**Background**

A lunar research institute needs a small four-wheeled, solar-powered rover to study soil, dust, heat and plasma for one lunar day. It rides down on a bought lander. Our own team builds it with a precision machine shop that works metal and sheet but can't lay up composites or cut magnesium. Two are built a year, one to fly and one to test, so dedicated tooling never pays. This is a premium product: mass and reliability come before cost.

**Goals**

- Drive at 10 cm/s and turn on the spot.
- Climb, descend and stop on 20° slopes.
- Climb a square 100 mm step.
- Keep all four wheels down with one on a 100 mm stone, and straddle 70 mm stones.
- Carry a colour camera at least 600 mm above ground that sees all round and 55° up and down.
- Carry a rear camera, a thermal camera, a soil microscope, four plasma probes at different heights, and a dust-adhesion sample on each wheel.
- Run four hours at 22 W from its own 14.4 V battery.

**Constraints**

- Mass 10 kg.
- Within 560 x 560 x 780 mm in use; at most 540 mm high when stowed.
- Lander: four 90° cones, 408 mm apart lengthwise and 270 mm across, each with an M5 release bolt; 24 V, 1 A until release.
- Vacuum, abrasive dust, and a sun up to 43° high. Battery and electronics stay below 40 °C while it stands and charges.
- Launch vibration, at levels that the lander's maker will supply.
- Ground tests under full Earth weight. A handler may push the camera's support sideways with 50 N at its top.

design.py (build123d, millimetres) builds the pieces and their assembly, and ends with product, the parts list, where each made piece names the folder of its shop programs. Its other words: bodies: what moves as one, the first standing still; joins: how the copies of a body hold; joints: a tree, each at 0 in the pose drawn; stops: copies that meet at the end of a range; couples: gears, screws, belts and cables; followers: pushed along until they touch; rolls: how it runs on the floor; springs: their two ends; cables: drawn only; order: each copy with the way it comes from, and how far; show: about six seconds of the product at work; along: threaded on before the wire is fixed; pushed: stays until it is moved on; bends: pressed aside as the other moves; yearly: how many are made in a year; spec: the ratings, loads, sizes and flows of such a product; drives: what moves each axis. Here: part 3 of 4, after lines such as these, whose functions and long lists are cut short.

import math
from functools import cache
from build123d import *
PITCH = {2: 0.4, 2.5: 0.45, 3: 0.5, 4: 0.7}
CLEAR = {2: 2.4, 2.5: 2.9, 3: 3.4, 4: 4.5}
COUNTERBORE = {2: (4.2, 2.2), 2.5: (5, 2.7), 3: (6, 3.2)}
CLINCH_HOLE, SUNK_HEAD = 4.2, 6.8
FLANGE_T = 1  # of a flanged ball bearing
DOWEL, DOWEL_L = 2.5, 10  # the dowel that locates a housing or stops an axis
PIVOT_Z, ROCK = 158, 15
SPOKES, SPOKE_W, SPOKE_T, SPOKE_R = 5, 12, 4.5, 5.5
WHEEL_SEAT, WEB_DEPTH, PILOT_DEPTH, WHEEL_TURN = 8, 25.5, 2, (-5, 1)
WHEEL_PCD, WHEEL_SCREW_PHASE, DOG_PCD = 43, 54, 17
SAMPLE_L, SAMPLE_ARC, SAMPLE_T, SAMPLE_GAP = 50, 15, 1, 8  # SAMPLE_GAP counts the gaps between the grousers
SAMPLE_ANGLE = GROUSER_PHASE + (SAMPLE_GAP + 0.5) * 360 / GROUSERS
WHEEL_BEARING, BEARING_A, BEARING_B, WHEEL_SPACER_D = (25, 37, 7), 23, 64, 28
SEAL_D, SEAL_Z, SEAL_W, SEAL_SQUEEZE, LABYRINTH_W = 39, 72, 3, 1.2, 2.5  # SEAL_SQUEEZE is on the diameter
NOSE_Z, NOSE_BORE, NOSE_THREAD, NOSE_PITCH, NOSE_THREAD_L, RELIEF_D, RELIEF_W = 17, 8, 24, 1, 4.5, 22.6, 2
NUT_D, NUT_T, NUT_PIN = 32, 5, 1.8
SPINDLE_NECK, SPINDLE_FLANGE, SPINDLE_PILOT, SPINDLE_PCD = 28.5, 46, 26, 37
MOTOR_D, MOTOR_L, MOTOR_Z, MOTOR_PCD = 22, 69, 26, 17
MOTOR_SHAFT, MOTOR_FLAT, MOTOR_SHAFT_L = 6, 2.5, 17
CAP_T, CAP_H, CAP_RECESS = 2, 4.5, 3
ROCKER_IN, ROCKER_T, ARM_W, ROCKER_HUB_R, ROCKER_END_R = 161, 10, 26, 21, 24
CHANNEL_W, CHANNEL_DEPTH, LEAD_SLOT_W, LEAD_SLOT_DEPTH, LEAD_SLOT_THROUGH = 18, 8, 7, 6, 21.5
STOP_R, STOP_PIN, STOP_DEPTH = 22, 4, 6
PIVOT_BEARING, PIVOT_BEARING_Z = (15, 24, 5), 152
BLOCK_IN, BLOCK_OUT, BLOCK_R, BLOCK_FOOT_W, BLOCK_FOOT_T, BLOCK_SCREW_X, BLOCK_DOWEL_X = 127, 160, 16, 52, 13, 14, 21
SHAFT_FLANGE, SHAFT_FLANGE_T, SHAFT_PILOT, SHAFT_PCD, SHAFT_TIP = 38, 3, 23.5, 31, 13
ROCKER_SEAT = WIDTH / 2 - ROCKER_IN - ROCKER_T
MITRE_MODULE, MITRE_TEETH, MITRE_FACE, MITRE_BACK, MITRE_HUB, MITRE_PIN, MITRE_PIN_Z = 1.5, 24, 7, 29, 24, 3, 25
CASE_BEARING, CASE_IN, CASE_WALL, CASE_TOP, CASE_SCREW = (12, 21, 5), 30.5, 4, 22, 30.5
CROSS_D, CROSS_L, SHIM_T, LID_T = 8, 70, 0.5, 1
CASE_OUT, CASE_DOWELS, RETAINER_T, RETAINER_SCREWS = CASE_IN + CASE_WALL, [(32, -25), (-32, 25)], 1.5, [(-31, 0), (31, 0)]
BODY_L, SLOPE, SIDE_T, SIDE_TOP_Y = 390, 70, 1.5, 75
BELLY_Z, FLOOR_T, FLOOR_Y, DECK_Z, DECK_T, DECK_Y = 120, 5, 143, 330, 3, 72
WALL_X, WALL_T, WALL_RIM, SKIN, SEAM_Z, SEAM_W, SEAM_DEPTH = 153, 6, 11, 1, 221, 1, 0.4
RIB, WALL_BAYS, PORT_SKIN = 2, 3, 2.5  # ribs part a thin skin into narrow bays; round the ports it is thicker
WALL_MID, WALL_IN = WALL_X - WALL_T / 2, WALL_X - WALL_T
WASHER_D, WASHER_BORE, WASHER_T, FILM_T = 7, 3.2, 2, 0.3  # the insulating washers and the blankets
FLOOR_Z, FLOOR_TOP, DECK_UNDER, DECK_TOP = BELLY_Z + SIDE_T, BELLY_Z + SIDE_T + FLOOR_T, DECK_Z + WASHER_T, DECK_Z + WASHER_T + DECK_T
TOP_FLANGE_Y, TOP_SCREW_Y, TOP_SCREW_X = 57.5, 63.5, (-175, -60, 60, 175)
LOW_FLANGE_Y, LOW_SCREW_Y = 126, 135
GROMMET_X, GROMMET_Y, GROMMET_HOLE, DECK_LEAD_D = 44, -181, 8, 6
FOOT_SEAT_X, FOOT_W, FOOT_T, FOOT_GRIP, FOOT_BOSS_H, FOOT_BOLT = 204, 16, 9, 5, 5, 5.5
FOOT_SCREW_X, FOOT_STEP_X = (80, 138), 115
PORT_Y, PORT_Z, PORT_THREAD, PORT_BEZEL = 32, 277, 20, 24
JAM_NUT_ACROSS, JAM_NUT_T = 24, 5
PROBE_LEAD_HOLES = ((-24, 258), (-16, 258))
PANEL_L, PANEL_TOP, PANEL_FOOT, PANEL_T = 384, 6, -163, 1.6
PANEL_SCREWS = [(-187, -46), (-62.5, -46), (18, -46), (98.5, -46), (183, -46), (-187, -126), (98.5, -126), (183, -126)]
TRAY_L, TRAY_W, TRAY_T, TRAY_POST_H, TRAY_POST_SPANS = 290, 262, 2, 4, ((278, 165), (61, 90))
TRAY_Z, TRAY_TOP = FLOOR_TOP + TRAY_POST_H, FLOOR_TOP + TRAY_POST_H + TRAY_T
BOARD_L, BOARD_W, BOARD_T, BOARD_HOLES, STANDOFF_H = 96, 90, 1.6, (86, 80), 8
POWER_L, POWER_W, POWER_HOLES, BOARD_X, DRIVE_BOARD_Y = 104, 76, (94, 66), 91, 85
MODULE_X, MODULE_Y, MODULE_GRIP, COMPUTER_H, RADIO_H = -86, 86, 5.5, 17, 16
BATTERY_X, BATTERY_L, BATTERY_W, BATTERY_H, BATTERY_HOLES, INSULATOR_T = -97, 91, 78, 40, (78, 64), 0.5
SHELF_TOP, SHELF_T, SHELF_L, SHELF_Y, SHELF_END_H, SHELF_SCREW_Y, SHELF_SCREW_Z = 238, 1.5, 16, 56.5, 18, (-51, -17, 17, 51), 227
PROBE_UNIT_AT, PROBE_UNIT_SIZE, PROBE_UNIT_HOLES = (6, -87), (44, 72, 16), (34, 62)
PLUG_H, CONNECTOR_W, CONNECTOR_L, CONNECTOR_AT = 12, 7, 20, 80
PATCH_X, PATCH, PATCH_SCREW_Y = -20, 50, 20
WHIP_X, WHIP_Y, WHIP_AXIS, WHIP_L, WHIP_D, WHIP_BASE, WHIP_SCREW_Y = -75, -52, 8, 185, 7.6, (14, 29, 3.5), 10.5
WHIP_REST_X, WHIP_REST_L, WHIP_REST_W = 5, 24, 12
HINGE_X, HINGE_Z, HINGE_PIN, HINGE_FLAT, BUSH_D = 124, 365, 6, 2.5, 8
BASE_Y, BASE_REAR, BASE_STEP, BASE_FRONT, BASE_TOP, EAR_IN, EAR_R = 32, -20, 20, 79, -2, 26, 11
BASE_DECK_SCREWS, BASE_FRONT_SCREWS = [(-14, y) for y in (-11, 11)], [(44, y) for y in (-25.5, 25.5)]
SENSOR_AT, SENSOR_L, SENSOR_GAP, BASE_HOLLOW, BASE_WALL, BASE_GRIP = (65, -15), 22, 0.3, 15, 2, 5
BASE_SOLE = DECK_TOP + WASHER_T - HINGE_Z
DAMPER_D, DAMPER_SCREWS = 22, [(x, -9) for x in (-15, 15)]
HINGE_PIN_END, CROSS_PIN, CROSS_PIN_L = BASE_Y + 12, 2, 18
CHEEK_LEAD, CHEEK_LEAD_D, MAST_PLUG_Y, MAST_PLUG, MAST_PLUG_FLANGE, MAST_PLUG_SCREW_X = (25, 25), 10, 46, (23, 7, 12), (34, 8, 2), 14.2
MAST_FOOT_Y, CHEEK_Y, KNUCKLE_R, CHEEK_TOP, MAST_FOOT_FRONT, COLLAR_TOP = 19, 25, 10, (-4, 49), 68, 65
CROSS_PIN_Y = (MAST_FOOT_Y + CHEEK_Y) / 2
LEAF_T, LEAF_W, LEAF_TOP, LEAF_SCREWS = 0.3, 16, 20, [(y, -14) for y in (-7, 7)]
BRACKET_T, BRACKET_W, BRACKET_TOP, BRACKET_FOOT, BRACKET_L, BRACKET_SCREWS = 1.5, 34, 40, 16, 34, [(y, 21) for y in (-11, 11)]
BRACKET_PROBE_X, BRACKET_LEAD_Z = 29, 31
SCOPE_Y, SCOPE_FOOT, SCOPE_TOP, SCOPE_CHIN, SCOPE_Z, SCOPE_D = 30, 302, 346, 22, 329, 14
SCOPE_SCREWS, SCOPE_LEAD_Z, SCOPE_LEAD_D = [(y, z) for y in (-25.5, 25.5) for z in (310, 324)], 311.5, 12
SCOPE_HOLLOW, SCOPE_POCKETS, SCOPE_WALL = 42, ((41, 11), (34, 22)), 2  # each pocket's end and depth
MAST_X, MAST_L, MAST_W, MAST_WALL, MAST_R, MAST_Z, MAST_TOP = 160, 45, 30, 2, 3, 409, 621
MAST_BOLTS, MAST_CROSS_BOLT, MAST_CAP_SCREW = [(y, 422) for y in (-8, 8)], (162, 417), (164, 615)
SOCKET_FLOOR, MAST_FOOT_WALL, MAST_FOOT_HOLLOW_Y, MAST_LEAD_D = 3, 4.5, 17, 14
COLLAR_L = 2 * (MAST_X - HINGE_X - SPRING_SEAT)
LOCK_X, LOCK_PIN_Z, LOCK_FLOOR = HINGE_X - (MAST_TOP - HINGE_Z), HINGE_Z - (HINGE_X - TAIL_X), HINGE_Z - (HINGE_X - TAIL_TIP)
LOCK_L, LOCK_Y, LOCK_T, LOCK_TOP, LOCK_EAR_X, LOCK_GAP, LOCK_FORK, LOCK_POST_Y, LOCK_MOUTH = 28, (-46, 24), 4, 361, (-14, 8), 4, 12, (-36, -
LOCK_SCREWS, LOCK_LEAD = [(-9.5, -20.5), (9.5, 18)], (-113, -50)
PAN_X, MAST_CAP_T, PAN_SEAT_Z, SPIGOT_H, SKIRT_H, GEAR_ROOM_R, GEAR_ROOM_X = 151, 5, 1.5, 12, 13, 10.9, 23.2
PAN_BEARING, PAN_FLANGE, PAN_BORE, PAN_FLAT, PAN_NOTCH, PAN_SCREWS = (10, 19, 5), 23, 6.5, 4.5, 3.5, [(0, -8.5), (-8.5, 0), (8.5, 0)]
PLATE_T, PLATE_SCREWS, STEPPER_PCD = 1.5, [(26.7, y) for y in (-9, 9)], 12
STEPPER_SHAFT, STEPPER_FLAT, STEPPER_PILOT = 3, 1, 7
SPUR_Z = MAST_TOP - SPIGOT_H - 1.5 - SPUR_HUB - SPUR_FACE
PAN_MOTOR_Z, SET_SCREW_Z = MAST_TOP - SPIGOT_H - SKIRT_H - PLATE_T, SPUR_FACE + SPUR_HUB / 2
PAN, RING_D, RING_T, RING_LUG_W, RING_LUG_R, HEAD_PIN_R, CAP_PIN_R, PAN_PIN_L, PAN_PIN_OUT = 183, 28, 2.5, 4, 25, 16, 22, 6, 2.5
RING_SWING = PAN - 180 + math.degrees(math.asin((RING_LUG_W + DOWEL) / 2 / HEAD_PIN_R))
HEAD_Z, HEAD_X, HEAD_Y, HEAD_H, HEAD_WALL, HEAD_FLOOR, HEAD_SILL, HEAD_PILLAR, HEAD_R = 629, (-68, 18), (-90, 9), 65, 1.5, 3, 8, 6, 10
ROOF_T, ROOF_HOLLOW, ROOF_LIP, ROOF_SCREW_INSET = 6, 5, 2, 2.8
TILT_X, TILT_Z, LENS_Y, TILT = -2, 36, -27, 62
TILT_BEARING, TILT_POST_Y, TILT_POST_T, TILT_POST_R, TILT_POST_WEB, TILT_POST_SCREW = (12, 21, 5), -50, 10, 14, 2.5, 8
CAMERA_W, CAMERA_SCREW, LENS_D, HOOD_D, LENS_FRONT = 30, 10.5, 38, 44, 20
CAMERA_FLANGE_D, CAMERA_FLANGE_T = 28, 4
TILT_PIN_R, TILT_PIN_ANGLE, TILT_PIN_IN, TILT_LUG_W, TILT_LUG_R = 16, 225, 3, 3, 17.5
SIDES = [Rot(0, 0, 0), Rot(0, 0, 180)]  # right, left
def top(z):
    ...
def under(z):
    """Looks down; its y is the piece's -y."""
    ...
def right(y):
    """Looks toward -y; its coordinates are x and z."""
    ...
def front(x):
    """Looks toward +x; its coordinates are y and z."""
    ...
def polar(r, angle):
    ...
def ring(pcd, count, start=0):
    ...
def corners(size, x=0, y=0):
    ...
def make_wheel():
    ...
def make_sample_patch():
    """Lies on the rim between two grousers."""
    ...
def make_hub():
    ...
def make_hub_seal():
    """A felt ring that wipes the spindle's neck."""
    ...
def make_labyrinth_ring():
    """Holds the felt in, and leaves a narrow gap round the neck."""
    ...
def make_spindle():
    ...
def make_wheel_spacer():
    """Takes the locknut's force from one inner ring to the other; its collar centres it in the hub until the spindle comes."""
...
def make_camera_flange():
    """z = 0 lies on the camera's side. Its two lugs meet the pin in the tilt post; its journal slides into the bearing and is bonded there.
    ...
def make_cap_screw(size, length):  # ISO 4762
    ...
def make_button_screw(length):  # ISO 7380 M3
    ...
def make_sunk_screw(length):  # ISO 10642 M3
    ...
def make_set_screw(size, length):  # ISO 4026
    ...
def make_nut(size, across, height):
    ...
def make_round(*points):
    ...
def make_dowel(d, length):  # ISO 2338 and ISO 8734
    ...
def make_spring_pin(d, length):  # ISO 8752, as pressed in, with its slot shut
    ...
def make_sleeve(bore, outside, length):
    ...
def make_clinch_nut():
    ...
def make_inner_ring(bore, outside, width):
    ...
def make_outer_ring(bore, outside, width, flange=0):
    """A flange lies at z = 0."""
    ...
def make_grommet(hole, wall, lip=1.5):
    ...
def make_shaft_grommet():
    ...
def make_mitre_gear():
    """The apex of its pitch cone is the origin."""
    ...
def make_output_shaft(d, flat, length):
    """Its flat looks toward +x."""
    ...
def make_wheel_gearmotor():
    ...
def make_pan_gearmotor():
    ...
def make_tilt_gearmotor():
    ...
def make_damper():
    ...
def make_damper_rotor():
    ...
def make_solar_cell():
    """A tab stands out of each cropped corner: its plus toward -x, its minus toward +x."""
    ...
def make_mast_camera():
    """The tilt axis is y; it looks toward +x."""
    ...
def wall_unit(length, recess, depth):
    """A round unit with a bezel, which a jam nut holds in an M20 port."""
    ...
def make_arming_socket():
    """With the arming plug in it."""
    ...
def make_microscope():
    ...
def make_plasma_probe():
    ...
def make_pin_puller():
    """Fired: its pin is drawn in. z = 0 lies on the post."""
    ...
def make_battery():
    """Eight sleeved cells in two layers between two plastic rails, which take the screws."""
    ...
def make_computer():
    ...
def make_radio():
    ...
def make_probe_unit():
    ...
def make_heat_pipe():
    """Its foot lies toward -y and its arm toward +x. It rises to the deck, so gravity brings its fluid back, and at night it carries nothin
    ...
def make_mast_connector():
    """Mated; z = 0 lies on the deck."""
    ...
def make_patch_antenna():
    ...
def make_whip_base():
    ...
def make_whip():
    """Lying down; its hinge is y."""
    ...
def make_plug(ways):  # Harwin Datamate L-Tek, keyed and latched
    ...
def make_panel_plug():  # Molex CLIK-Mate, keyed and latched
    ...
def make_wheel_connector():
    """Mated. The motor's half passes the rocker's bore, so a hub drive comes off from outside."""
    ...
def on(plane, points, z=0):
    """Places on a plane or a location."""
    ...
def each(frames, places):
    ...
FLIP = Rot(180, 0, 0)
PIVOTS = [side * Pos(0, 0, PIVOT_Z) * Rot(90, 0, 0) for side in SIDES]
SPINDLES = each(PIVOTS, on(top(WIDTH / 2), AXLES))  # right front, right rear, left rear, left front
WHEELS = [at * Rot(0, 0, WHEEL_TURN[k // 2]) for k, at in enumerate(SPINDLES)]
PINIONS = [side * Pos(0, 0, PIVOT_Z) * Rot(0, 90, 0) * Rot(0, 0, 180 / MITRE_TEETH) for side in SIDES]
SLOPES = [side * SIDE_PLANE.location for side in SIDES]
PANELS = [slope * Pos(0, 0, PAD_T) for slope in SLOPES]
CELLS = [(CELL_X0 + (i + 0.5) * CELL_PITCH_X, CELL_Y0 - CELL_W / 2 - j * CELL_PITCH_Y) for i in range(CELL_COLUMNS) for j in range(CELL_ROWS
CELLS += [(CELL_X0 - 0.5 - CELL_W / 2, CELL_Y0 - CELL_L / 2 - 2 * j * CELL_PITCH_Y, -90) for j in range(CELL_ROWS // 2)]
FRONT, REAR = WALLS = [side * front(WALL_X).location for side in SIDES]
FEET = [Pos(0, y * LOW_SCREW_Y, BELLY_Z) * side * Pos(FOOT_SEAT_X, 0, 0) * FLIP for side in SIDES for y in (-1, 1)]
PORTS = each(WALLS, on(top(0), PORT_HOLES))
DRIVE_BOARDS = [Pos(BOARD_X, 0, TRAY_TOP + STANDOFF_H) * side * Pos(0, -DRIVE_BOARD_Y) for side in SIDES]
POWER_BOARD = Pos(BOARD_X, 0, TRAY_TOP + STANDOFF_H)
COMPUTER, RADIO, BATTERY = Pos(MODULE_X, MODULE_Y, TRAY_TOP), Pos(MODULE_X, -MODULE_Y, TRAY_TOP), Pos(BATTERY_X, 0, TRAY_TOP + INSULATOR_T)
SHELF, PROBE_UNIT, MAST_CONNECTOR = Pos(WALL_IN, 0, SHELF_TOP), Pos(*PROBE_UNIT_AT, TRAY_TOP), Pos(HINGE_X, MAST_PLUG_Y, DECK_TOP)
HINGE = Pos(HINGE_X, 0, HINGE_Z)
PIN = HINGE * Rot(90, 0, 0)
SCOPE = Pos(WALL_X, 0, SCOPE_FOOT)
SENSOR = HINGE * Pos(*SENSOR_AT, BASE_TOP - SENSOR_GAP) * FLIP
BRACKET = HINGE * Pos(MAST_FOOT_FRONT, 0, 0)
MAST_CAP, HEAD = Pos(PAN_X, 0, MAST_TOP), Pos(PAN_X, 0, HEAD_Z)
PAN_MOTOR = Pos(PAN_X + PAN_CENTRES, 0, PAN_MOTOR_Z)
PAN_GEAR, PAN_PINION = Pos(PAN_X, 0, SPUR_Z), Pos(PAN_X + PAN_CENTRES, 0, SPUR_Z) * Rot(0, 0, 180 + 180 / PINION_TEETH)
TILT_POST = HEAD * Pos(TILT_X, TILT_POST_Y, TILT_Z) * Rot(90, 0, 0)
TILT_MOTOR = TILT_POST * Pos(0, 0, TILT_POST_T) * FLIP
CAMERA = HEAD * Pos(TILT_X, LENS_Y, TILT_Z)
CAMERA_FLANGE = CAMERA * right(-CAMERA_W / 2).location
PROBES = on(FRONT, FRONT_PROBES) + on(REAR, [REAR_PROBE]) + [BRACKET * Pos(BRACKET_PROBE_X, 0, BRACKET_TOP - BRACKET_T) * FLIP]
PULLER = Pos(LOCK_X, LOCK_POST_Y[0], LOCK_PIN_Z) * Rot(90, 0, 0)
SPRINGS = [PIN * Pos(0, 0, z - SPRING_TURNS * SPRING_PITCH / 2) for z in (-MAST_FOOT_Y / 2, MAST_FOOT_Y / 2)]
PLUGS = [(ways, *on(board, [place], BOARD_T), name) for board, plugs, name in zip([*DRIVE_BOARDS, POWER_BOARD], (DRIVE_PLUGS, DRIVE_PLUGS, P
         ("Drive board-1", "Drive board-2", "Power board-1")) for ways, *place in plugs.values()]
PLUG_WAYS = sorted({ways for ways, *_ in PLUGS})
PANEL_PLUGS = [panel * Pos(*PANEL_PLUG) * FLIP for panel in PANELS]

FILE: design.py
CONNECTORS = [at * Pos(CONNECTOR_AT, 0, ROCKER_IN + CHANNEL_DEPTH - CONNECTOR_W / 2) for at in each(PIVOTS, ARMS)]


def set_screw(frame, z, flat, length):
    """Where a set screw stands when it comes from -x and bears on a flat."""
    return frame * Pos(-flat - length, 0, z) * Rot(0, -90, 0)


def placed(piece, places):
    return [place * piece for place in places]


def plugs(ways):
    return placed(make_plug(ways), [place for count, place, _ in PLUGS if count == ways])


if __name__ == "__main__":
    wheel_bearings = each(SPINDLES, [Pos(0, 0, -z - WHEEL_BEARING[2]) for z in (BEARING_A, BEARING_B)])
    pivot_bearings = each(PIVOTS, [Pos(0, 0, PIVOT_BEARING_Z)])
    case_bearings, retainers = each(PIVOTS, [Pos(0, 0, CASE_OUT) * FLIP]), each(PIVOTS, [Pos(0, 0, CASE_OUT)])
    pan_bearings = [MAST_CAP * Pos(0, 0, PAN_SEAT_Z + FLANGE_T) * FLIP, MAST_CAP * Pos(0, 0, -SPIGOT_H - FLANGE_T)]
    motor_caps = each(SPINDLES, [Pos(0, 0, -ROCKER_SEAT - ROCKER_T) * FLIP])
    mitre_gear, case_holes = make_mitre_gear(), corners((2 * CASE_SCREW,) * 2)
    deck_washers = on(top(DECK_Z), DECK_SCREWS) + on(top(DECK_TOP), DECK_SCREWS + BASE_HOLES)
    assembly = Compound(children=[
        Pos(0, 0, FLOOR_Z) * make_floor(),  # Floor-1
        FRONT * make_front_wall(),  # Front wall-1
        REAR * make_rear_wall(),  # Rear wall-1
        *placed(make_side_frame(), SIDES),  # Side frame
        Pos(0, 0, DECK_UNDER) * make_deck(),  # Deck-1
        Pos(0, 0, DECK_TOP) * make_radiator_film(),  # Radiator film-1
        Pos(0, 0, DECK_Z) * make_deck_gasket(),  # Deck gasket-1
        *placed(make_thermal_washer(), deck_washers + on(top(FLOOR_Z - WASHER_T), TRAY_POSTS)),  # Thermal washer
        Pos(0, 0, FLOOR_TOP) * make_floor_blanket(),  # Floor blanket-1
        *placed(make_side_blanket(), SIDES),  # Side blanket
        *placed(make_hatch_blanket(), SLOPES),  # Hatch blanket
        FRONT * Pos(0, 0, -WALL_T) * make_front_blanket(),  # Front blanket-1
        REAR * Pos(0, 0, -WALL_T) * make_rear_blanket(),  # Rear blanket-1
        *placed(make_hold_down_foot(), FEET),  # Hold-down foot
        *placed(make_dowel(DOWEL, DOWEL_L), on(top(FLOOR_Z), FLOOR_DOWELS)),  # Floor dowel
        *placed(make_clinch_nut(), each(SIDES, on(under(DECK_Z - SIDE_T), [(x, TOP_SCREW_Y) for x in TOP_SCREW_X]))),  # Deck nut
        *placed(make_clinch_nut(), [at * FLIP for at in on(top(DECK_UNDER), DECK_NUTS)]),  # Fitting nut
        *placed(make_clinch_nut(), [at * FLIP for at in each(SLOPES, on(top(-SIDE_T), PANEL_SCREWS))]),  # Panel nut
        *placed(make_grommet(GROMMET_HOLE, SIDE_T), each(SLOPES, on(top(0), GROMMETS))),  # Grommet
        *placed(make_cap_screw(3, 10), on(under(FLOOR_Z), WALL_FLOOR_HOLES)),  # Floor screw
        *placed(make_button_screw(8), each(SLOPES, on(top(0), SIDE_WALL_HOLES))),  # Side screw
        *placed(make_button_screw(12), on(top(DECK_TOP + WASHER_T), DECK_SCREWS)),  # Deck screw
        *placed(make_cap_screw(3, 20), each(FEET, [Pos(WALL_MID - FOOT_SEAT_X, 0, FOOT_GRIP)])),  # Foot screw
        *placed(make_cap_screw(3, 12), each(FEET, [Pos(x - FOOT_SEAT_X, 0, FOOT_GRIP) for x in FOOT_SCREW_X])),  # Short foot screw

        *placed(make_solar_panel(), PANELS),  # Solar panel
        *placed(make_solar_cell(), each(PANELS, on(top(PANEL_T), CELLS))),  # Solar cell
        *placed(make_panel_plug(), PANEL_PLUGS),  # Panel plug
        *placed(make_isolator(), each(SLOPES, on(top(0), PANEL_SCREWS))),  # Isolator
        *placed(make_button_screw(10), each(PANELS, on(top(PANEL_T), PANEL_SCREWS))),  # Panel screw

        Pos(0, 0, PIVOT_Z) * make_differential_case(),  # Differential case-1
        Pos(0, 0, PIVOT_Z + CASE_TOP) * make_differential_lid(),  # Differential lid-1
        *placed(make_cap_screw(3, 10), on(under(FLOOR_Z), case_holes)),  # Case screw
        *placed(make_button_screw(6), on(top(PIVOT_Z + CASE_TOP + LID_T), case_holes)),  # Lid screw
        *placed(mitre_gear, PIVOTS),  # Side gear
        *placed(mitre_gear, PINIONS),  # Differential pinion
        *placed(make_pinion_bush(), each(PINIONS, [Pos(0, 0, MITRE_BACK)])),  # Pinion bush
        Pos(-CROSS_L / 2, 0, PIVOT_Z) * Rot(0, 90, 0) * make_dowel(CROSS_D, CROSS_L),  # Cross shaft-1

        *placed(make_sleeve(CASE_BEARING[0] + 0.05, 15, SHIM_T), each(PIVOTS, [Pos(0, 0, MITRE_BACK)])),  # Shim
        *placed(make_spring_pin(MITRE_PIN, MITRE_HUB), each(PIVOTS, [Pos(0, MITRE_HUB / 2, MITRE_PIN_Z) * Rot(90, 0, 0)])),  # Gear pin
        *placed(make_inner_ring(*CASE_BEARING), case_bearings),  # Case bearing inner
        *placed(make_outer_ring(*CASE_BEARING, FLANGE_T), case_bearings),  # Case bearing outer
        *placed(make_bearing_retainer(), retainers),  # Bearing retainer
        *placed(make_button_screw(6), each(retainers, on(top(RETAINER_T), RETAINER_SCREWS))),  # Retainer screw
        *placed(make_pivot_block(), PIVOTS),  # Pivot block
        *placed(make_cap_screw(3, 12), on(under(BELLY_Z), corners((2 * BLOCK_SCREW_X, 2 * LOW_SCREW_Y)))),  # Block screw
        *placed(make_inner_ring(*PIVOT_BEARING), pivot_bearings),  # Pivot bearing inner
        *placed(make_outer_ring(*PIVOT_BEARING), pivot_bearings),  # Pivot bearing outer
        *placed(make_pivot_seal(), each(PIVOTS, [Pos(0, 0, BLOCK_OUT)])),  # Pivot seal
        *placed(make_half_shaft(), PIVOTS),  # Half-shaft
        *placed(make_rocker(), each(PIVOTS, [Pos(0, 0, ROCKER_IN)])),  # Rocker
        *placed(make_dowel(STOP_PIN, 16), each(PIVOTS, [Pos(STOP_R, 0, ROCKER_IN + ROCKER_T - 16)])),  # Stop pin
        *placed(make_wheel_connector(), CONNECTORS),  # Wheel connector
        *placed(make_cap_screw(3, 10), each(PIVOTS, on(top(ROCKER_IN + ROCKER_T + SHAFT_FLANGE_T), ring(SHAFT_PCD, 4, 45)))),  # Rocker screw

        *placed(make_spindle(), SPINDLES),  # Spindle
        *placed(make_wheel_gearmotor(), each(SPINDLES, [Pos(0, 0, -MOTOR_Z)])),  # Wheel gearmotor
        *placed(make_output_shaft(MOTOR_SHAFT, MOTOR_FLAT, MOTOR_SHAFT_L), each(WHEELS, [Pos(0, 0, -MOTOR_Z)])),  # Wheel motor shaft
        *placed(make_cap_screw(2, 10), each(SPINDLES, on(top(-NOSE_Z - COUNTERBORE[2][1]), ring(MOTOR_PCD, 3, 90)))),  # Motor screw
        *placed(make_motor_cap(), motor_caps),  # Motor cap
        *placed(make_cap_screw(3, 16), each(motor_caps, on(top(CAP_T), ring(SPINDLE_PCD, 4, 45)))),  # Spindle screw
        *placed(make_inner_ring(*WHEEL_BEARING), wheel_bearings),  # Wheel bearing inner
        *placed(make_outer_ring(*WHEEL_BEARING), wheel_bearings),  # Wheel bearing outer
        *placed(make_wheel_spacer(), each(SPINDLES, [Pos(0, 0, -BEARING_B)])),  # Wheel spacer
        *placed(make_locknut(), each(SPINDLES, [Pos(0, 0, -BEARING_A)])),  # Locknut
        *placed(make_hub(), WHEELS),  # Hub
        *placed(make_hub_seal(), each(WHEELS, [Pos(0, 0, -SEAL_Z)])),  # Hub seal
        *placed(make_labyrinth_ring(), each(WHEELS, [Pos(0, 0, -SEAL_Z - SEAL_W)])),  # Labyrinth ring
        *placed(make_drive_dog(), each(WHEELS, [Pos(0, 0, -WHEEL_SEAT)])),  # Drive dog
        *placed(make_wheel(), WHEELS),  # Wheel
        *placed(make_sample_patch(), each(WHEELS, [Rot(0, 0, SAMPLE_ANGLE - SAMPLE_ARC / 2)])),  # Sample patch
        *placed(make_cap_screw(3, 10), each(WHEELS, on(top(-COUNTERBORE[3][1]), ring(WHEEL_PCD, SPOKES, WHEEL_SCREW_PHASE)))),  # Wheel screw
        *placed(make_cap_screw(2.5, 10), each(WHEELS, on(top(-COUNTERBORE[2.5][1]), ring(DOG_PCD, 4, 45)))),  # Dog screw

        Pos(0, 0, TRAY_Z) * make_equipment_tray(),  # Equipment tray-1
        *placed(make_tray_post(), on(top(FLOOR_TOP), TRAY_POSTS)),  # Tray post
        *placed(make_clinch_nut(), on(top(TRAY_TOP), TRAY_POSTS) + [at * FLIP for at in on(top(TRAY_Z), MODULE_NUTS)]),  # Tray nut
        *placed(make_cap_screw(3, 16), [at * FLIP for at in on(top(FLOOR_Z - WASHER_T), TRAY_POSTS)]),  # Tray screw
        *placed(make_sleeve(3, CLINCH_HOLE, STANDOFF_H + TRAY_T), on(top(TRAY_Z), TRAY_STANDOFFS)),  # Standoff
        *placed(make_heat_pipe(), PIPES),  # Heat pipe
        *placed(make_pipe_saddle(), LOW_SADDLES + TOP_SADDLES),  # Pipe saddle
        *placed(make_cap_screw(3, 8), [at * FLIP for at in on(top(TRAY_Z), LOW_SADDLE_HOLES)]),  # Saddle screw
        *placed(make_button_screw(10), on(top(DECK_TOP), TOP_SADDLE_HOLES)),  # Radiator screw
        *placed(make_drive_board(), DRIVE_BOARDS),  # Drive board
        *placed(make_cap_screw(3, 8), each(DRIVE_BOARDS, on(top(BOARD_T), corners(BOARD_HOLES)))),  # Drive board screw
        POWER_BOARD * make_power_board(),  # Power board-1
        *placed(make_cap_screw(3, 8), on(POWER_BOARD, corners(POWER_HOLES), BOARD_T)),  # Power board screw
        *plugs(2),  # Plug 2-way
        *plugs(3),  # Plug 3-way
        *plugs(6),  # Plug 6-way
        *plugs(7),  # Plug 7-way
        *plugs(8),  # Plug 8-way
        *plugs(10),  # Plug 10-way
        *plugs(12),  # Plug 12-way
        *plugs(14),  # Plug 14-way
        *plugs(16),  # Plug 16-way
        Pos(BATTERY_X, 0, TRAY_TOP) * make_battery_insulator(),  # Battery insulator-1
        BATTERY * make_battery(),  # Battery-1
        *placed(make_cap_screw(3, 10), on(BATTERY, corners(BATTERY_HOLES), MODULE_GRIP)),  # Battery screw
        RADIO * make_radio(),  # Radio-1
        *placed(make_cap_screw(3, 10), on(RADIO, corners(BOARD_HOLES), MODULE_GRIP)),  # Radio screw
        COMPUTER * make_computer(),  # Computer-1
        *placed(make_cap_screw(3, 10), on(COMPUTER, corners(BOARD_HOLES), MODULE_GRIP)),  # Computer screw
        SHELF * make_shelf(),  # Shelf-1
        *placed(make_clinch_nut(), [at * FLIP for at in on(FRONT, SHELF_SCREWS, -WALL_T - SHELF_T)]),  # Shelf nut
        *placed(make_cap_screw(3, 10), on(FRONT, SHELF_SCREWS)),  # Shelf screw
        PROBE_UNIT * make_probe_unit(),  # Probe unit-1
        *placed(make_cap_screw(3, 10), on(PROBE_UNIT, corners(PROBE_UNIT_HOLES), MODULE_GRIP)),  # Probe unit screw
        MAST_CONNECTOR * make_mast_connector(),  # Mast connector-1
        *placed(make_cap_screw(2, 6), on(top(DECK_TOP + MAST_PLUG_FLANGE[2]), MAST_PLUG_HOLES)),  # Connector screw
        Pos(PATCH_X, 0, DECK_TOP) * make_patch_antenna(),  # Patch antenna-1
        *placed(make_button_screw(8), on(top(DECK_TOP + 1.5), PATCH_HOLES)),  # Patch screw
        Pos(WHIP_X, WHIP_Y, DECK_TOP) * make_whip_base(),  # Whip base-1
        Pos(WHIP_X, WHIP_Y, DECK_TOP + WHIP_AXIS) * make_whip(),  # Whip-1
        *placed(make_button_screw(8), on(top(DECK_TOP + WHIP_BASE[2]), WHIP_HOLES)),  # Whip screw
        Pos(WHIP_REST_X, WHIP_Y, DECK_TOP) * make_whip_rest(),  # Whip rest-1
        PORTS[0] * wall_unit(34, 12, 3),  # Thermal imager-1
        PORTS[1] * make_arming_socket(),  # Arming socket-1
        PORTS[2] * wall_unit(38, 14, 2),  # Rear camera-1
        PORTS[3] * wall_unit(18, 15, 8),  # Umbilical socket-1
        *placed(make_nut(PORT_THREAD, JAM_NUT_ACROSS, JAM_NUT_T), each(PORTS, [Pos(0, 0, -PORT_SKIN) * FLIP])),  # Jam nut
        *placed(make_plasma_probe(), PROBES),  # Plasma probe
        *placed(make_grommet(CLEAR[3], PORT_SKIN, 0.7), on(FRONT, PROBE_LEAD_HOLES)),  # Probe grommet
        PROBES[3] * Pos(0, 0, -BRACKET_T) * FLIP * make_nut(4, 7, 2.2),  # Probe nut-1
        Pos(LOCK_X, 0, DECK_TOP) * make_launch_lock(),  # Launch lock-1
        *placed(make_cap_screw(3, 10), on(top(DECK_TOP + LOCK_T), LOCK_HOLES)),  # Lock screw
        PULLER * make_pin_puller(),  # Pin puller-1
        Pos(*LOCK_LEAD, DECK_TOP) * make_grommet(DECK_LEAD_D, DECK_T),  # Deck grommet-1

        SCOPE * make_microscope_housing(),  # Microscope housing-1
        SCOPE * SCOPE_PLANE.location * make_microscope(),  # Microscope-1
        FRONT * Pos(0, SCOPE_LEAD_Z, SCOPE_WALL) * make_grommet(SCOPE_LEAD_D, SCOPE_WALL + PORT_SKIN, 1),  # Wall grommet-1
        *placed(make_cap_screw(3, 8), [at * FLIP for at in on(FRONT, SCOPE_SCREWS[::2], -PORT_SKIN)]),  # Housing screw
        *placed(make_cap_screw(3, 12), [at * FLIP for at in on(FRONT, SCOPE_SCREWS[1::2], -WALL_T)]),  # Long housing screw
        HINGE * make_mast_base(),  # Mast base-1
        *placed(make_cap_screw(3, 12), on(HINGE, BASE_DECK_SCREWS, BASE_SOLE + BASE_GRIP) + on(HINGE, BASE_FRONT_SCREWS, SCOPE_TOP + BASE_GRIP - HINGE_Z)),  # Base screw
        SENSOR * make_dowel(4, SENSOR_L),  # Mast sensor-1
        HINGE * Pos(*SENSOR_AT, SCOPE_TOP - HINGE_Z) * FLIP * make_nut(4, 7, 2),  # Sensor nut-1
        *placed(make_hinge_bush(), [PIN * turn * Pos(0, 0, -EAR_IN) for turn in (Rot(0, 0, 0), FLIP)]),  # Hinge bush
        PIN * Pos(0, 0, BASE_Y) * make_damper(),  # Damper-1
        PIN * Pos(0, 0, BASE_Y + 0.1) * make_damper_rotor(),  # Damper rotor-1
        *placed(make_cap_screw(2.5, 5), on(PIN, DAMPER_SCREWS, BASE_Y + 2)),  # Damper screw
        HINGE * front(BASE_FRONT).location * make_latch_leaf(),  # Latch leaf-1
        *placed(make_button_screw(6), on(HINGE * front(BASE_FRONT + LEAF_T).location, LEAF_SCREWS)),  # Leaf screw
        PIN * make_hinge_pin(),  # Hinge pin-1
        HINGE * Pos(-CROSS_PIN_L / 2, -CROSS_PIN_Y, 0) * Rot(0, 90, 0) * make_spring_pin(CROSS_PIN, CROSS_PIN_L),  # Hinge cross pin-1
        PIN * make_spring_mandrel(),  # Spring mandrel-1
        *placed(make_mast_spring(), SPRINGS),  # Mast spring
        HINGE * make_mast_foot(),  # Mast foot-1
        BRACKET * make_probe_bracket(),  # Probe bracket-1
        *placed(make_cap_screw(3, 6), on(BRACKET * front(BRACKET_T).location, BRACKET_SCREWS)),  # Bracket screw
        BRACKET * front(BRACKET_T).location * Pos(0, BRACKET_LEAD_Z) * make_grommet(CLEAR[3], BRACKET_T + MAST_FOOT_WALL, 0.7),  # Bracket grommet-1
        Pos(PAN_X, 0, MAST_Z) * make_grommet(MAST_LEAD_D, SOCKET_FLOOR),  # Mast grommet-1
        HINGE * right(MAST_FOOT_HOLLOW_Y).location * Pos(*CHEEK_LEAD) * make_grommet(CHEEK_LEAD_D, CHEEK_Y - MAST_FOOT_HOLLOW_Y),  # Cheek grommet-1
        Pos(MAST_X, 0, MAST_Z) * make_mast(),  # Mast-1
        *placed(make_cap_screw(4, 55), on(front(MAST_X + COLLAR_L / 2), MAST_BOLTS)),  # Mast bolt
        on(right(-MAST_FOOT_Y), [MAST_CROSS_BOLT])[0] * make_cap_screw(4, 45),  # Mast cross bolt-1
        *placed(make_nut(4, 7, 3.2), [at * FLIP for at in on(front(MAST_X - COLLAR_L / 2), MAST_BOLTS) + on(right(MAST_FOOT_Y), [MAST_CROSS_BOLT])]),  # Mast nut
        MAST_CAP * make_mast_cap(),  # Mast cap-1
        *placed(make_button_screw(8), on(right(-MAST_W / 2), [MAST_CAP_SCREW]) + [on(right(MAST_W / 2), [MAST_CAP_SCREW])[0] * FLIP]),  # Cap screw
        *placed(make_dowel(DOWEL, PAN_PIN_L), on(MAST_CAP, CAP_PINS, MAST_CAP_T + PAN_PIN_OUT - PAN_PIN_L) + [HEAD * Pos(-HEAD_PIN_R, 0, -PAN_PIN_OUT)]),  # Pan stop pin
        MAST_CAP * Pos(0, 0, MAST_CAP_T) * make_stop_ring(),  # Stop ring-1

        *placed(make_inner_ring(*PAN_BEARING), pan_bearings),  # Pan bearing inner
        *placed(make_outer_ring(*PAN_BEARING, FLANGE_T), pan_bearings),  # Pan bearing outer
        pan_bearings[1] * Pos(0, 0, PAN_BEARING[2]) * make_bearing_spacer(),  # Bearing spacer-1
        Pos(PAN_X, 0, PAN_MOTOR_Z) * make_pan_motor_plate(),  # Pan motor plate-1
        Pos(PAN_X, 0, PAN_MOTOR_Z + PLATE_T) * make_grommet(GROMMET_HOLE, PLATE_T, 1),  # Plate grommet-1
        *placed(make_cap_screw(2, 6), on(Pos(PAN_X, 0, PAN_MOTOR_Z) * FLIP, PLATE_SCREWS)),  # Plate screw
        PAN_MOTOR * make_pan_gearmotor(),  # Pan gearmotor-1
        *placed(make_cap_screw(2, 5), on(PAN_MOTOR, ring(STEPPER_PCD, 2, 90), PLATE_T) + on(TILT_MOTOR, ring(STEPPER_PCD, 2, 90), TILT_POST_WEB)),  # Stepper screw
        PAN_PINION * Pos(0, 0, PAN_MOTOR_Z - SPUR_Z) * Rot(0, 0, 180) * make_output_shaft(STEPPER_SHAFT, STEPPER_FLAT, 14),  # Pan motor shaft-1
        PAN_PINION * make_pan_pinion(),  # Pan pinion-1
        set_screw(PAN_PINION, SET_SCREW_Z, STEPPER_FLAT, 3) * make_set_screw(2, 3),  # Pinion set screw-1
        PAN_GEAR * make_pan_gear(),  # Pan gear-1
        set_screw(PAN_GEAR, SET_SCREW_Z, PAN_FLAT, 4) * make_set_screw(2.5, 4),  # Gear set screw-1
        HEAD * make_pan_shaft(),  # Pan shaft-1
        *placed(make_shaft_grommet(), [HEAD * Pos(0, 0, HEAD_FLOOR), PAN_GEAR * FLIP]),  # Shaft grommet
        HEAD * make_head(),  # Head-1
        *placed(make_cap_screw(2, 6), on(HEAD, PAN_SCREWS, HEAD_FLOOR)),  # Head screw
        HEAD * Pos(0, 0, HEAD_H) * make_head_roof(),  # Head roof-1
        *placed(make_cap_screw(2, 8), on(HEAD, ROOF_SCREWS, HEAD_H + ROOF_T - COUNTERBORE[2][1])),  # Roof screw
        TILT_POST * make_tilt_post(),  # Tilt post-1
        TILT_POST * Pos(*polar(TILT_PIN_R, TILT_PIN_ANGLE), TILT_PIN_IN - DOWEL_L) * make_dowel(DOWEL, DOWEL_L),  # Tilt stop pin-1
        *placed(make_sunk_screw(8), [at * FLIP for at in on(HEAD, TILT_POST_SCREWS)]),  # Post screw
        TILT_POST * make_inner_ring(*TILT_BEARING),  # Tilt bearing inner-1
        TILT_POST * make_outer_ring(*TILT_BEARING),  # Tilt bearing outer-1
        TILT_MOTOR * make_tilt_gearmotor(),  # Tilt gearmotor-1
        TILT_MOTOR * Rot(0, 0, 180) * make_output_shaft(STEPPER_SHAFT, STEPPER_FLAT, 14),  # Tilt motor shaft-1
        CAMERA_FLANGE * make_camera_flange(),  # Camera flange-1
        set_screw(CAMERA_FLANGE, 6, STEPPER_FLAT, 5) * make_set_screw(2, 5),  # Flange set screw-1
        *placed(make_cap_screw(2.5, 8), on(CAMERA_FLANGE, ring(2 * CAMERA_SCREW, 2, 90), CAMERA_FLANGE_T)),  # Camera screw
        CAMERA * make_mast_camera(),  # Mast camera-1
        CAMERA * front(LENS_FRONT - 1.5).location * make_round((0, 0), (LENS_D, 0), (LENS_D, 1.5), (0, 1.5)),  # Lens window-1
    ])


# The product

def copies(name, count, batch=0):
    """The names of one batch of a piece's copies."""
    return [f"{name}-{batch * count + k + 1}" for k in range(count)]


def one(*names, batch=0):
    return [f"{name}-{batch + 1}" for name in names]


def spot(place, x=0, y=0, z=0):
    return [round(v, 3) for v in (place * Pos(x, y, z)).position]


def way(place, x=0, y=0, z=1):
    return [round(v, 5) for v in (place * Pos(x, y, z)).position - place.position]


def made(name, material, finish, **more):
    return {name: {"folder": name.lower().replace(" ", "_").replace("-", "_"), "material": material, "finish": finish, **more}}


def bought(sold_as, finish, *names, **more):
    return {name: {"bought": sold_as, "finish": finish, **more} for name in names}


def threads(plane, points, d, depth, pitch=None, male=False):
    return [{"male": male, "d": d, "pitch": pitch or PITCH[d], "from": spot(at), "to": spot(at, z=-depth)} for at in on(plane, points)]


def put(names, side, travel):
    return {"put": [names] if isinstance(names, str) else names, "from": side, "travel": travel}


def group(name, *steps):
    return {"group": name, "steps": [{"put": [step]} if isinstance(step, str) else step for step in steps]}


AL, AL_HARD, AL_SHEET = "aluminium 6061-T6", "aluminium 7075-T6", "aluminium 5052-H32"
TITANIUM, STAINLESS, HARD_STAINLESS, BRONZE, PHENOLIC = "titanium grade 2", "stainless steel 303", "stainless steel 420", "phosphor bronze", "phenolic laminate"
BRIGHT, BLACK, WHITE, STEEL, FOIL = "aluminium", "#17171a anodised aluminium", "white paint", "stainless steel", "gold"
UP, DOWN, AHEAD, BEHIND, LEFT, RIGHT = [0, 0, 1], [0, 0, -1], [1, 0, 0], [-1, 0, 0], [0, 1, 0], [0, -1, 0]
SIDE_NAMES, WHEEL_NAMES = ["right", "left"], ["right front", "right rear", "left rear", "left front"]
OUT, IN, FORE = [RIGHT, LEFT], [LEFT, RIGHT], [AHEAD, BEHIND]

WHEEL_MOTOR = "brushless DC motor 22 mm 12 V 12 W with Hall encoder and high-power planetary gearhead 500:1, 3 Nm"
PAN_STEPPER = "stepper gearmotor 16 mm 5 V 0.25 A with encoder, planetary 159:1"
TILT_STEPPER = "flat stepper gearmotor 28 mm 5 V 0.25 A with encoder, planetary 100:1"
WHIP = "deployable whip antenna with sprung, latching hinge and burn-wire release"
DAMPER = "one-way rotary vane damper 22 x 22, 3 Nm"
PORT = threads(top(0), [(0, 0)], PORT_THREAD, 8, 1, True)
STEPPER_FACE = threads(top(0), ring(STEPPER_PCD, 2, 90), 2, 5)
SCREWS = {"ISO4762 M2x5": ["Stepper screw"], "ISO4762 M2x6": ["Plate screw", "Head screw", "Connector screw"], "ISO4762 M2x8": ["Roof screw"], "ISO4762 M2x10": ["Motor screw"],
          "ISO4762 M2.5x5": ["Damper screw"], "ISO4762 M2.5x8": ["Camera screw"], "ISO4762 M2.5x10": ["Dog screw"], "ISO4762 M3x6": ["Bracket screw"],
          "ISO4762 M3x8": ["Drive board screw", "Power board screw", "Saddle screw", "Housing screw"],
          "ISO4762 M3x10": ["Floor screw", "Case screw", "Rocker screw", "Wheel screw", "Shelf screw", "Computer screw", "Radio screw", "Battery screw", "Probe unit screw", "Lock screw"],
          "ISO4762 M3x12": ["Block screw", "Long housing screw", "Base screw", "Short foot screw"], "ISO4762 M3x16": ["Spindle screw", "Tray screw"],
          "ISO4762 M3x20": ["Foot screw"], "ISO4762 M4x45": ["Mast cross bolt"], "ISO4762 M4x55": ["Mast bolt"],
          "ISO7380 M3x6": ["Lid screw", "Retainer screw", "Leaf screw"], "ISO7380 M3x8": ["Side screw", "Whip screw", "Patch screw", "Cap screw"],
          "ISO7380 M3x10": ["Radiator screw", "Panel screw"], "ISO7380 M3x12": ["Deck screw"], "ISO10642 M3x8": ["Post screw"],
          "ISO4026 M2x3": ["Pinion set screw"], "ISO4026 M2x5": ["Flange set screw"], "ISO4026 M2.5x4": ["Gear set screw"],
          "ISO4032 M4": ["Mast nut"], "ISO4035 M4": ["Probe nut"], "ISO4035 M4x0.5": ["Sensor nut"],
          "CLINCH M3": ["Deck nut", "Fitting nut", "Panel nut", "Shelf nut", "Tray nut"], "STANDOFF M3x10": ["Standoff"],
          "ISO2338 8x70": ["Cross shaft"], "ISO2338 2.5x10": ["Floor dowel", "Tilt stop pin"], "ISO2338 2.5x6": ["Pan stop pin"],
          "BEARING 6805": ["Wheel bearing inner", "Wheel bearing outer"], "BEARING 6802": ["Pivot bearing inner", "Pivot bearing outer"],
          "BEARING 6801": ["Tilt bearing inner", "Tilt bearing outer"]}

PIECES = [
    made("Wheel", AL_HARD, BRIGHT), made("Hub", AL_HARD, BRIGHT), made("Hub seal", "felt", "grey felt"), made("Labyrinth ring", AL, BRIGHT),
    made("Drive dog", HARD_STAINLESS, STEEL),
    made("Spindle", AL_HARD, BRIGHT, threads=threads(top(-NOSE_Z), [(0, 0)], NOSE_THREAD, NOSE_THREAD_L, NOSE_PITCH, True)),
    made("Locknut", TITANIUM, "titanium", threads=threads(top(NUT_T), [(0, 0)], NOSE_THREAD, NUT_T, NOSE_PITCH)),
    made("Motor cap", AL, BRIGHT), made("Rocker", AL_HARD, BRIGHT), made("Half-shaft", TITANIUM, "titanium"), made("Pivot block", AL_HARD, BRIGHT),
    made("Differential case", AL_HARD, BRIGHT), made("Differential lid", AL_SHEET, BRIGHT), made("Pinion bush", BRONZE, "bronze"),
    made("Floor", AL, BRIGHT), made("Deck", AL, BRIGHT), made("Front wall", AL, BRIGHT), made("Rear wall", AL, BRIGHT), made("Side frame", AL_SHEET, BLACK),
    made("Hold-down foot", AL_HARD, BRIGHT), made("Solar panel", "FR4", "white plastic"), made("Isolator", "PA12", "white plastic"), made("Shelf", AL_SHEET, BRIGHT),
    made("Drive board", "FR4", "green plastic"), made("Power board", "FR4", "green plastic"), made("Launch lock", AL_HARD, BRIGHT),
    made("Microscope housing", AL, "#66666b anodised aluminium"), made("Mast base", AL, BLACK), made("Mast foot", AL_HARD, BRIGHT), made("Hinge pin", HARD_STAINLESS, STEEL),

    made("Hinge bush", BRONZE, "bronze"), made("Spring mandrel", "PTFE", "white plastic"), made("Mast spring", "stainless spring steel 301", STEEL),
    made("Latch leaf", "stainless spring steel 301", STEEL, flexible=True), made("Probe bracket", AL_SHEET, BRIGHT), made("Mast", AL, BRIGHT), made("Mast cap", AL, BLACK),
    made("Pan motor plate", AL_SHEET, BRIGHT), made("Pan shaft", TITANIUM, "titanium"), made("Bearing spacer", AL, BRIGHT), made("Pan gear", BRONZE, "bronze"), made("Pan pinion", STAINLESS, STEEL),
    made("Head", AL, WHITE), made("Head roof", AL, WHITE), made("Tilt post", AL, BLACK), made("Camera flange", AL, BLACK), made("Battery insulator", "PC V0", "black plastic"),
    made("Wheel spacer", AL, BRIGHT), made("Sample patch", "PA12", "#8d8d90 plastic"), made("Pivot seal", "felt", "grey felt"), made("Bearing retainer", AL_SHEET, BRIGHT),
    made("Equipment tray", AL_SHEET, BRIGHT), made("Pipe saddle", AL, BRIGHT), made("Tray post", PHENOLIC, "brown plastic"), made("Thermal washer", PHENOLIC, "brown plastic"),
    made("Radiator film", "PET", "chrome"), made("Deck gasket", "felt", "grey felt"), *[made(f"{place} blanket", "PET", FOIL) for place in ("Floor", "Side", "Hatch", "Front", "Rear")],
    made("Whip rest", "PA12", "black plastic"), made("Stop ring", BRONZE, "bronze"),
    *[bought(size, STEEL, *names) for size, names in SCREWS.items()],
    bought("flanged ball bearing F6801 12x21x5", STEEL, "Case bearing inner", "Case bearing outer", material=HARD_STAINLESS),
    bought("flanged ball bearing F6800 10x19x5", STEEL, "Pan bearing inner", "Pan bearing outer", material=HARD_STAINLESS),
    bought("mitre gear module 1.5, 24 teeth, bore 12, hardened stainless", STEEL, "Side gear", "Differential pinion", material=HARD_STAINLESS, grams=57),
    bought("hardened dowel pin ISO 8734 4x16", STEEL, "Stop pin", material=HARD_STAINLESS),
    bought("spring pin ISO 8752 3x24", STEEL, "Gear pin", material="stainless spring steel 301"),
    bought("spring pin ISO 8752 2x18", STEEL, "Hinge cross pin", material="stainless spring steel 301"),
    bought("shim ring 12x15x0.5", STEEL, "Shim", material="stainless steel 304"),
    *[bought(f"grommet, hole {hole:g} mm, wall {wall:g} mm", "black rubber", name, material="silicone") for name, hole, wall in (
        ("Grommet", GROMMET_HOLE, SIDE_T), ("Mast grommet", MAST_LEAD_D, SOCKET_FLOOR), ("Wall grommet", SCOPE_LEAD_D, SCOPE_WALL + PORT_SKIN),
        ("Deck grommet", DECK_LEAD_D, DECK_T), ("Probe grommet", CLEAR[3], PORT_SKIN), ("Bracket grommet", CLEAR[3], BRACKET_T + MAST_FOOT_WALL),
        ("Cheek grommet", CHEEK_LEAD_D, CHEEK_Y - MAST_FOOT_HOLLOW_Y), ("Plate grommet", GROMMET_HOLE, PLATE_T))],
    bought("top-hat grommet, hole 6.5 mm", "black rubber", "Shaft grommet", material="silicone"),
    bought("jam nut M20x1", BRIGHT, "Jam nut", material=AL, threads=threads(top(JAM_NUT_T), [(0, 0)], PORT_THREAD, JAM_NUT_T, 1)),
    bought(WHEEL_MOTOR, STEEL, "Wheel gearmotor", grams=150, threads=threads(top(0), ring(MOTOR_PCD, 3, 90), 2, 5)),
    bought(WHEEL_MOTOR, STEEL, "Wheel motor shaft", grams=5),
    bought(PAN_STEPPER, "blackened steel", "Pan gearmotor", grams=42, threads=STEPPER_FACE), bought(PAN_STEPPER, STEEL, "Pan motor shaft", grams=1),
    bought(TILT_STEPPER, "blackened steel", "Tilt gearmotor", grams=52, threads=STEPPER_FACE), bought(TILT_STEPPER, STEEL, "Tilt motor shaft", grams=1),
    bought(DAMPER, "black paint", "Damper", grams=30), bought(DAMPER, STEEL, "Damper rotor", grams=15),
    bought("aluminium-ammonia heat pipe 6 mm, bent to order, 20 W", BRIGHT, "Heat pipe", material=AL, grams=20),
    bought("four-channel Langmuir probe module with bias sweep and guarded amplifiers, 5 V 0.5 W", BRIGHT, "Probe unit", material=AL, grams=60),
    bought("triple-junction solar cell 80 x 40 with cover glass, bypass diode and welded silver tabs, 2.4 V 0.5 A", "#8d8a80 plastic", "Solar cell", material="glass", grams=4),
    bought("lithium-ion battery pack 4S2P 14.4 V 96 Wh 8 A with protection, two thermistors and thermostatic heater", "#2f9e4f plastic", "Battery", grams=520),
    bought("on-board computer module 5 V 3 W with inertial unit, watchdog and CAN", "#b89a4a paint", "Computer", material=AL, grams=210),
    bought("two-channel radio transceiver module 5 V 4 W", BRIGHT, "Radio", material=AL, grams=200),
    bought("patch antenna 50 x 50", BRIGHT, "Patch antenna", grams=14),
    bought(WHIP, BLACK, "Whip base", material=AL, grams=8), bought(WHIP, "black plastic", "Whip", grams=14),
    bought("colour camera 2048 x 2048, 85 degrees, 5 V 0.4 W", "black paint", "Mast camera", material=AL, grams=95,
           threads=threads(right(-CAMERA_W / 2), ring(2 * CAMERA_SCREW, 2, 90), 2.5, 6)),
    bought("mirror-coated sun filter window 38 x 1.5", "#d8d8d6 plastic", "Lens window", material="glass"),
    bought("wall-mount colour camera 2048 x 2048, 5 V 0.4 W", "black paint", "Rear camera", material=AL, grams=45, threads=PORT),
    bought("thermal camera 80 x 64, 5 V 0.3 W", "black paint", "Thermal imager", material=AL, grams=35, threads=PORT),
    bought("microscope camera 14 mm, 5 V 0.3 W", "black paint", "Microscope", material=AL, grams=15),
    bought("arming socket with removable shorting plug, 10 A", "black paint", "Arming socket", material=AL, grams=20, threads=PORT),
    bought("umbilical socket, 8 pins, 5 A", "black paint", "Umbilical socket", material=AL, grams=16, threads=PORT),
    bought("Langmuir probe on an insulated M4 stud", "nickel", "Plasma probe", grams=3, threads=threads(top(0), [(0, 0)], 4, 5.5, male=True)),
    bought("inductive proximity sensor M4 x 0.5, 5 V", STEEL, "Mast sensor", grams=2, threads=threads(top(SENSOR_L), [(0, 0)], 4, SENSOR_L, 0.5, True)),
    bought("shape-memory pin puller 14 V 1.2 A, pin 4 mm, stroke 12 mm, M10 x 1", STEEL, "Pin puller", grams=40, threads=threads(top(0), [(0, 0)], 10, 8, 1, True)),
    # each header or socket is one piece with the plug that sits in it
    bought("8-pin in-line micro connector, 2 A a pin", "black plastic", "Wheel connector", grams=2),
    bought("Micro-D 31-way socket with plug and jackscrews, 3 A a pin", "nickel", "Mast connector", material=AL, grams=8),
    bought("Molex CLIK-Mate 2-way surface-mount header with plug, 3 A a pin", "white plastic", "Panel plug", grams=0.6),
    *[bought(f"Harwin Datamate L-Tek {ways}-way header with plug, 3 A a pin", "black plastic", f"Plug {ways}-way", grams=ways / 5) for ways in PLUG_WAYS],
]

BODIES = {
    "body": ["Floor-1"],
    **{f"{side} rocker": one("Rocker", "Half-shaft", "Stop pin", "Side gear", "Gear pin", "Shim", "Case bearing inner", "Pivot bearing inner", batch=s)
       + [copy for name, count in (("Rocker screw", 4), ("Spindle", 2), ("Wheel gearmotor", 2), ("Motor screw", 6), ("Motor cap", 2), ("Spindle screw", 8),
                                   ("Wheel bearing inner", 4), ("Wheel spacer", 2), ("Locknut", 2), ("Wheel connector", 2)) for copy in copies(name, count, s)] for s, side in enumerate(SIDE_NAMES)},
    **{f"{name} wheel": one("Wheel", "Sample patch", "Hub", "Hub seal", "Labyrinth ring", "Drive dog", "Wheel motor shaft", batch=k) + copies("Wheel bearing outer", 2, k)
       + copies("Wheel screw", SPOKES, k) + copies("Dog screw", 4, k) for k, name in enumerate(WHEEL_NAMES)},
    **{f"{name} pinion": one("Differential pinion", "Pinion bush", batch=k) for k, name in enumerate(("front", "rear"))},
    "mast": one("Mast foot", "Mast", "Mast cap", "Hinge pin", "Hinge cross pin", "Spring mandrel", "Damper rotor", "Probe bracket", "Probe nut", "Mast cross bolt",
                "Mast grommet", "Cheek grommet", "Bracket grommet", "Plate grommet", "Pan motor plate", "Pan gearmotor") + ["Plasma probe-4"] + copies("Mast nut", 3)
    + [copy for name in ("Bracket screw", "Mast bolt", "Cap screw", "Pan bearing outer", "Plate screw", "Stepper screw", "Pan stop pin") for copy in copies(name, 2)],
    "stop ring": ["Stop ring-1"],
    "pan pinion": one("Pan pinion", "Pan motor shaft", "Pinion set screw"),
    "head": one("Head", "Head roof", "Pan shaft", "Bearing spacer", "Pan gear", "Gear set screw", "Tilt post", "Tilt stop pin", "Tilt bearing outer", "Tilt gearmotor") + ["Pan stop pin-3"] + copies("Pan bearing inner", 2)
    + copies("Shaft grommet", 2) + copies("Head screw", 3) + copies("Roof screw", 4) + copies("Post screw", 2) + copies("Stepper screw", 2, 1),
    "camera": one("Mast camera", "Lens window", "Camera flange", "Flange set screw", "Tilt motor shaft", "Tilt bearing inner") + copies("Camera screw", 2),
    "whip": ["Whip-1"],
}


def joined(how, names, to):
    return [[name, to, how] for name in names]


def plugs_of(board):
    return [f"Plug {ways}-way-{[w for w, *_ in PLUGS[:k + 1]].count(ways)}" for k, (ways, _, name) in enumerate(PLUGS) if name == board]


BOARDS = [*copies("Drive board", 2), "Power board-1"]
LOWER_WASHERS = copies("Thermal washer", len(DECK_SCREWS))
UPPER_WASHERS = copies("Thermal washer", 2 * len(DECK_SCREWS) + len(BASE_HOLES))[len(LOWER_WASHERS):]
BELLY_WASHERS = [f"Thermal washer-{len(LOWER_WASHERS + UPPER_WASHERS) + k + 1}" for k in range(len(TRAY_POSTS))]
TRAY_NUTS = copies("Tray nut", len(TRAY_POSTS + MODULE_NUTS))
JOINS = [
    *[join for s in range(2) for join in [
        *joined("press", copies("Deck nut", 4, s) + copies("Panel nut", 8, s), f"Side frame-{s + 1}"),
        *joined("glue", one("Side blanket", "Hatch blanket", batch=s), f"Side frame-{s + 1}"),
        # the cells' backs lie on a soft silicone bond, which takes up the laminate's growth with heat; only their tabs are soldered
        *joined("glue", copies("Solar cell", len(CELLS), s), f"Solar panel-{s + 1}"), [*one("Panel plug", "Solar panel", batch=s), "solder"],
        *joined("glue", copies("Wheel connector", 2, s), f"Rocker-{s + 1}"),  # staked with epoxy by the half that leads to the body
        *joined("glue", [f"Pipe saddle-{s + 1}", f"Pipe saddle-{s + 3}"], f"Heat pipe-{s + 1}"),
        *[[*one(a, b, batch=s), "press"] for a, b in (("Stop pin", "Rocker"), ("Gear pin", "Half-shaft"), ("Pivot bearing outer", "Pivot block"))],
        *[[*one(a, b, batch=s), "glue"] for a, b in (("Pinion bush", "Differential pinion"), ("Shim", "Side gear"), ("Pivot seal", "Pivot block"))],
        [f"Case bearing outer-{s + 1}", "Differential case-1", "press"], [f"Hinge bush-{s + 1}", "Mast base-1", "press"],
        *joined("press", one("Pan bearing outer", "Pan stop pin", batch=s), "Mast cap-1")]],
    *[join for k in range(4) for join in joined("press", copies("Wheel bearing outer", 2, k) + one("Labyrinth ring", batch=k), f"Hub-{k + 1}")],
    *[[*one("Sample patch", "Wheel", batch=k), "glue"] for k in range(4)],
    *joined("press", copies("Floor dowel", len(FLOOR_DOWELS)), "Floor-1"), *joined("glue", ["Floor blanket-1", *BELLY_WASHERS], "Floor-1"),
    ["Front blanket-1", "Front wall-1", "glue"], ["Rear blanket-1", "Rear wall-1", "glue"], *joined("press", copies("Shelf nut", 4), "Shelf-1"),
    *joined("press", TRAY_NUTS + copies("Standoff", len(TRAY_STANDOFFS)), "Equipment tray-1"), *joined("glue", copies("Tray post", len(TRAY_POSTS)), "Equipment tray-1"),
    *joined("press", copies("Fitting nut", len(DECK_NUTS)), "Deck-1"), *joined("glue", one("Radiator film", "Deck gasket", "Whip rest") + LOWER_WASHERS + UPPER_WASHERS, "Deck-1"),
    *[join for board in BOARDS for join in joined("solder", plugs_of(board), board)],
    ["Pan stop pin-3", "Head-1", "press"], ["Tilt stop pin-1", "Tilt post-1", "press"],
    ["Hinge cross pin-1", "Mast foot-1", "press"], *joined("glue", copies("Shaft grommet", 2), "Pan shaft-1"),
    ["Cross shaft-1", "Differential case-1", "press"], ["Microscope-1", "Microscope housing-1", "glue"], ["Lens window-1", "Mast camera-1", "glue"],
    # the tilt bearing is pressed into the post by its outer ring; a vacuum epoxy holds the journal, so no force passes the balls or the camera
    ["Tilt bearing outer-1", "Tilt post-1", "press"], ["Tilt bearing inner-1", "Camera flange-1", "glue"],
]


def hinge(name, carrier, at, axis, **more):
    return {"name": name, "type": "hinge", "on": carrier, "moves": more.pop("moves", name), "at": spot(at), "axis": axis, **more}


JOINTS = [
    *[hinge(f"{side} rocker", "body", PIVOTS[s], LEFT, range=[-ROCK, ROCK], holds_by="load", lifted=True) for s, side in enumerate(SIDE_NAMES)],
    *[hinge(f"{name} pinion", "body", PINIONS[k], FORE[k]) for k, name in enumerate(("front", "rear"))],
    *[hinge(f"{name} wheel", f"{SIDE_NAMES[k // 2]} rocker", SPINDLES[k], LEFT) for k, name in enumerate(WHEEL_NAMES)],
    # before launch a hand pulls the leaf aside and folds the mast onto the lock, whose pin holds it; once that is drawn, the springs raise it
    hinge("mast", "body", HINGE, LEFT, range=[-90, 0], after={"pan": 90}, holds_by=["Latch leaf-1", "Mast foot-1"]),
    hinge("pan", "mast", HEAD, UP, moves="head", range=[-PAN, PAN]),
    hinge("stop ring", "mast", HEAD, UP, range=[-round(RING_SWING, 1), round(RING_SWING, 1)]),
    hinge("pan pinion", "mast", PAN_PINION, UP),
    hinge("tilt", "head", CAMERA, LEFT, moves="camera", range=[-TILT, TILT]),
    hinge("whip", "body", Pos(WHIP_X, WHIP_Y, DECK_TOP + WHIP_AXIS), RIGHT, range=[0, 90], holds_by=["Whip base-1", "Whip-1"]),
]


def hub_drive_steps(k):
    out, inward = OUT[k // 2], IN[k // 2]
    bearings = [one("Wheel bearing inner", "Wheel bearing outer", batch=2 * k + i) for i in range(2)]
    return [group(f"hub {k}", f"Hub-{k + 1}", put(bearings[1], inward, 20), put(f"Wheel spacer-{k + 1}", out, 60), put(bearings[0], out, 30),
                  put(f"Hub seal-{k + 1}", inward, 10), put(f"Labyrinth ring-{k + 1}", inward, 10)),
            group(f"drive {k}", f"Spindle-{k + 1}", put(one("Wheel gearmotor", "Wheel motor shaft", batch=k), inward, 85), put(copies("Motor screw", 3, k), out, 25),
                  put(f"@hub {k}", out, 75), put(f"Locknut-{k + 1}", out, 20))]


def rocker_steps(s):
    fit = [step for k in (2 * s, 2 * s + 1) for step in (put(f"@drive {k}", OUT[s], 20), put(f"Motor cap-{k + 1}", IN[s], 10), put(copies("Spindle screw", 4, k), IN[s], 20))]
    return [*hub_drive_steps(2 * s), *hub_drive_steps(2 * s + 1),
            group(f"rocker {s}", f"Rocker-{s + 1}", put([f"Stop pin-{s + 1}", *copies("Wheel connector", 2, s)], IN[s], 15),
                  put(f"Half-shaft-{s + 1}", OUT[s], 170), put(copies("Rocker screw", 4, s), OUT[s], 15), *fit),
            put(f"@rocker {s}", OUT[s], 160), put(f"Gear pin-{s + 1}", UP, 40)]


def side_steps(s):
    normal, inward = way(SLOPES[s]), way(SLOPES[s], z=-1)
    return [group(f"side {s}", f"Side frame-{s + 1}", put(copies("Deck nut", 4, s), DOWN, 5), put(copies("Panel nut", 8, s), inward, 5),
                  put(copies("Grommet", 2, s), normal, 8), put(f"Side blanket-{s + 1}", IN[s], 30)),
            put(f"@side {s}", OUT[s], 40), put(copies("Side screw", 6, s), normal, 12)]


def panel_steps(s):
    normal = way(SLOPES[s])
    return [group(f"panel {s}", f"Solar panel-{s + 1}", put(copies("Solar cell", len(CELLS), s), normal, 5), put(f"Panel plug-{s + 1}", way(SLOPES[s], z=-1), 5)),
            put([f"Hatch blanket-{s + 1}", *copies("Isolator", 8, s)], normal, 5), put(f"@panel {s}", normal, 20), put(copies("Panel screw", 8, s), normal, 14)]


def wheel_steps(k):
    return [group(f"wheel {k}", f"Wheel-{k + 1}", put(f"Drive dog-{k + 1}", IN[k // 2], 80), put(copies("Dog screw", 4, k), OUT[k // 2], 16),
                  put(f"Sample patch-{k + 1}", way(WHEELS[k], *polar(1, SAMPLE_ANGLE), 0), 16)),
            put(f"@wheel {k}", OUT[k // 2], 90), put(copies("Wheel screw", SPOKES, k), OUT[k // 2], 16)]


# Leads are threaded through their grommets and the pan shaft before their plug housings go on, while the body is still open.
# Every socket looks up, and is plugged from above before the deck goes on; the deck's own leads are plugged through the side openings.
# The mast unplugs on the deck. In service the deck lifts off, and battery, modules and boards come out upward.
ORDER = [
    {"put": ["Floor-1"]}, put(copies("Floor dowel", len(FLOOR_DOWELS)) + ["Floor blanket-1"], UP, 12), put(BELLY_WASHERS, DOWN, 5),
    *[step for s in range(2) for step in (
        group(f"block {s}", f"Pivot block-{s + 1}", put(one("Pivot bearing inner", "Pivot bearing outer", batch=s), OUT[s], 12), put(f"Pivot seal-{s + 1}", OUT[s], 5)),
        put(f"@block {s}", UP, 10), group(f"pinion {s}", f"Differential pinion-{s + 1}", put(f"Pinion bush-{s + 1}", FORE[s], 16)),
        group(f"side gear {s}", f"Side gear-{s + 1}", put(f"Shim-{s + 1}", OUT[s], 5)))],
    {"group": "gears", "steps": [{"put": ["@side gear 0"]}, put("@side gear 1", LEFT, 10), put("@pinion 0", AHEAD, 15), put("@pinion 1", BEHIND, 15)]},
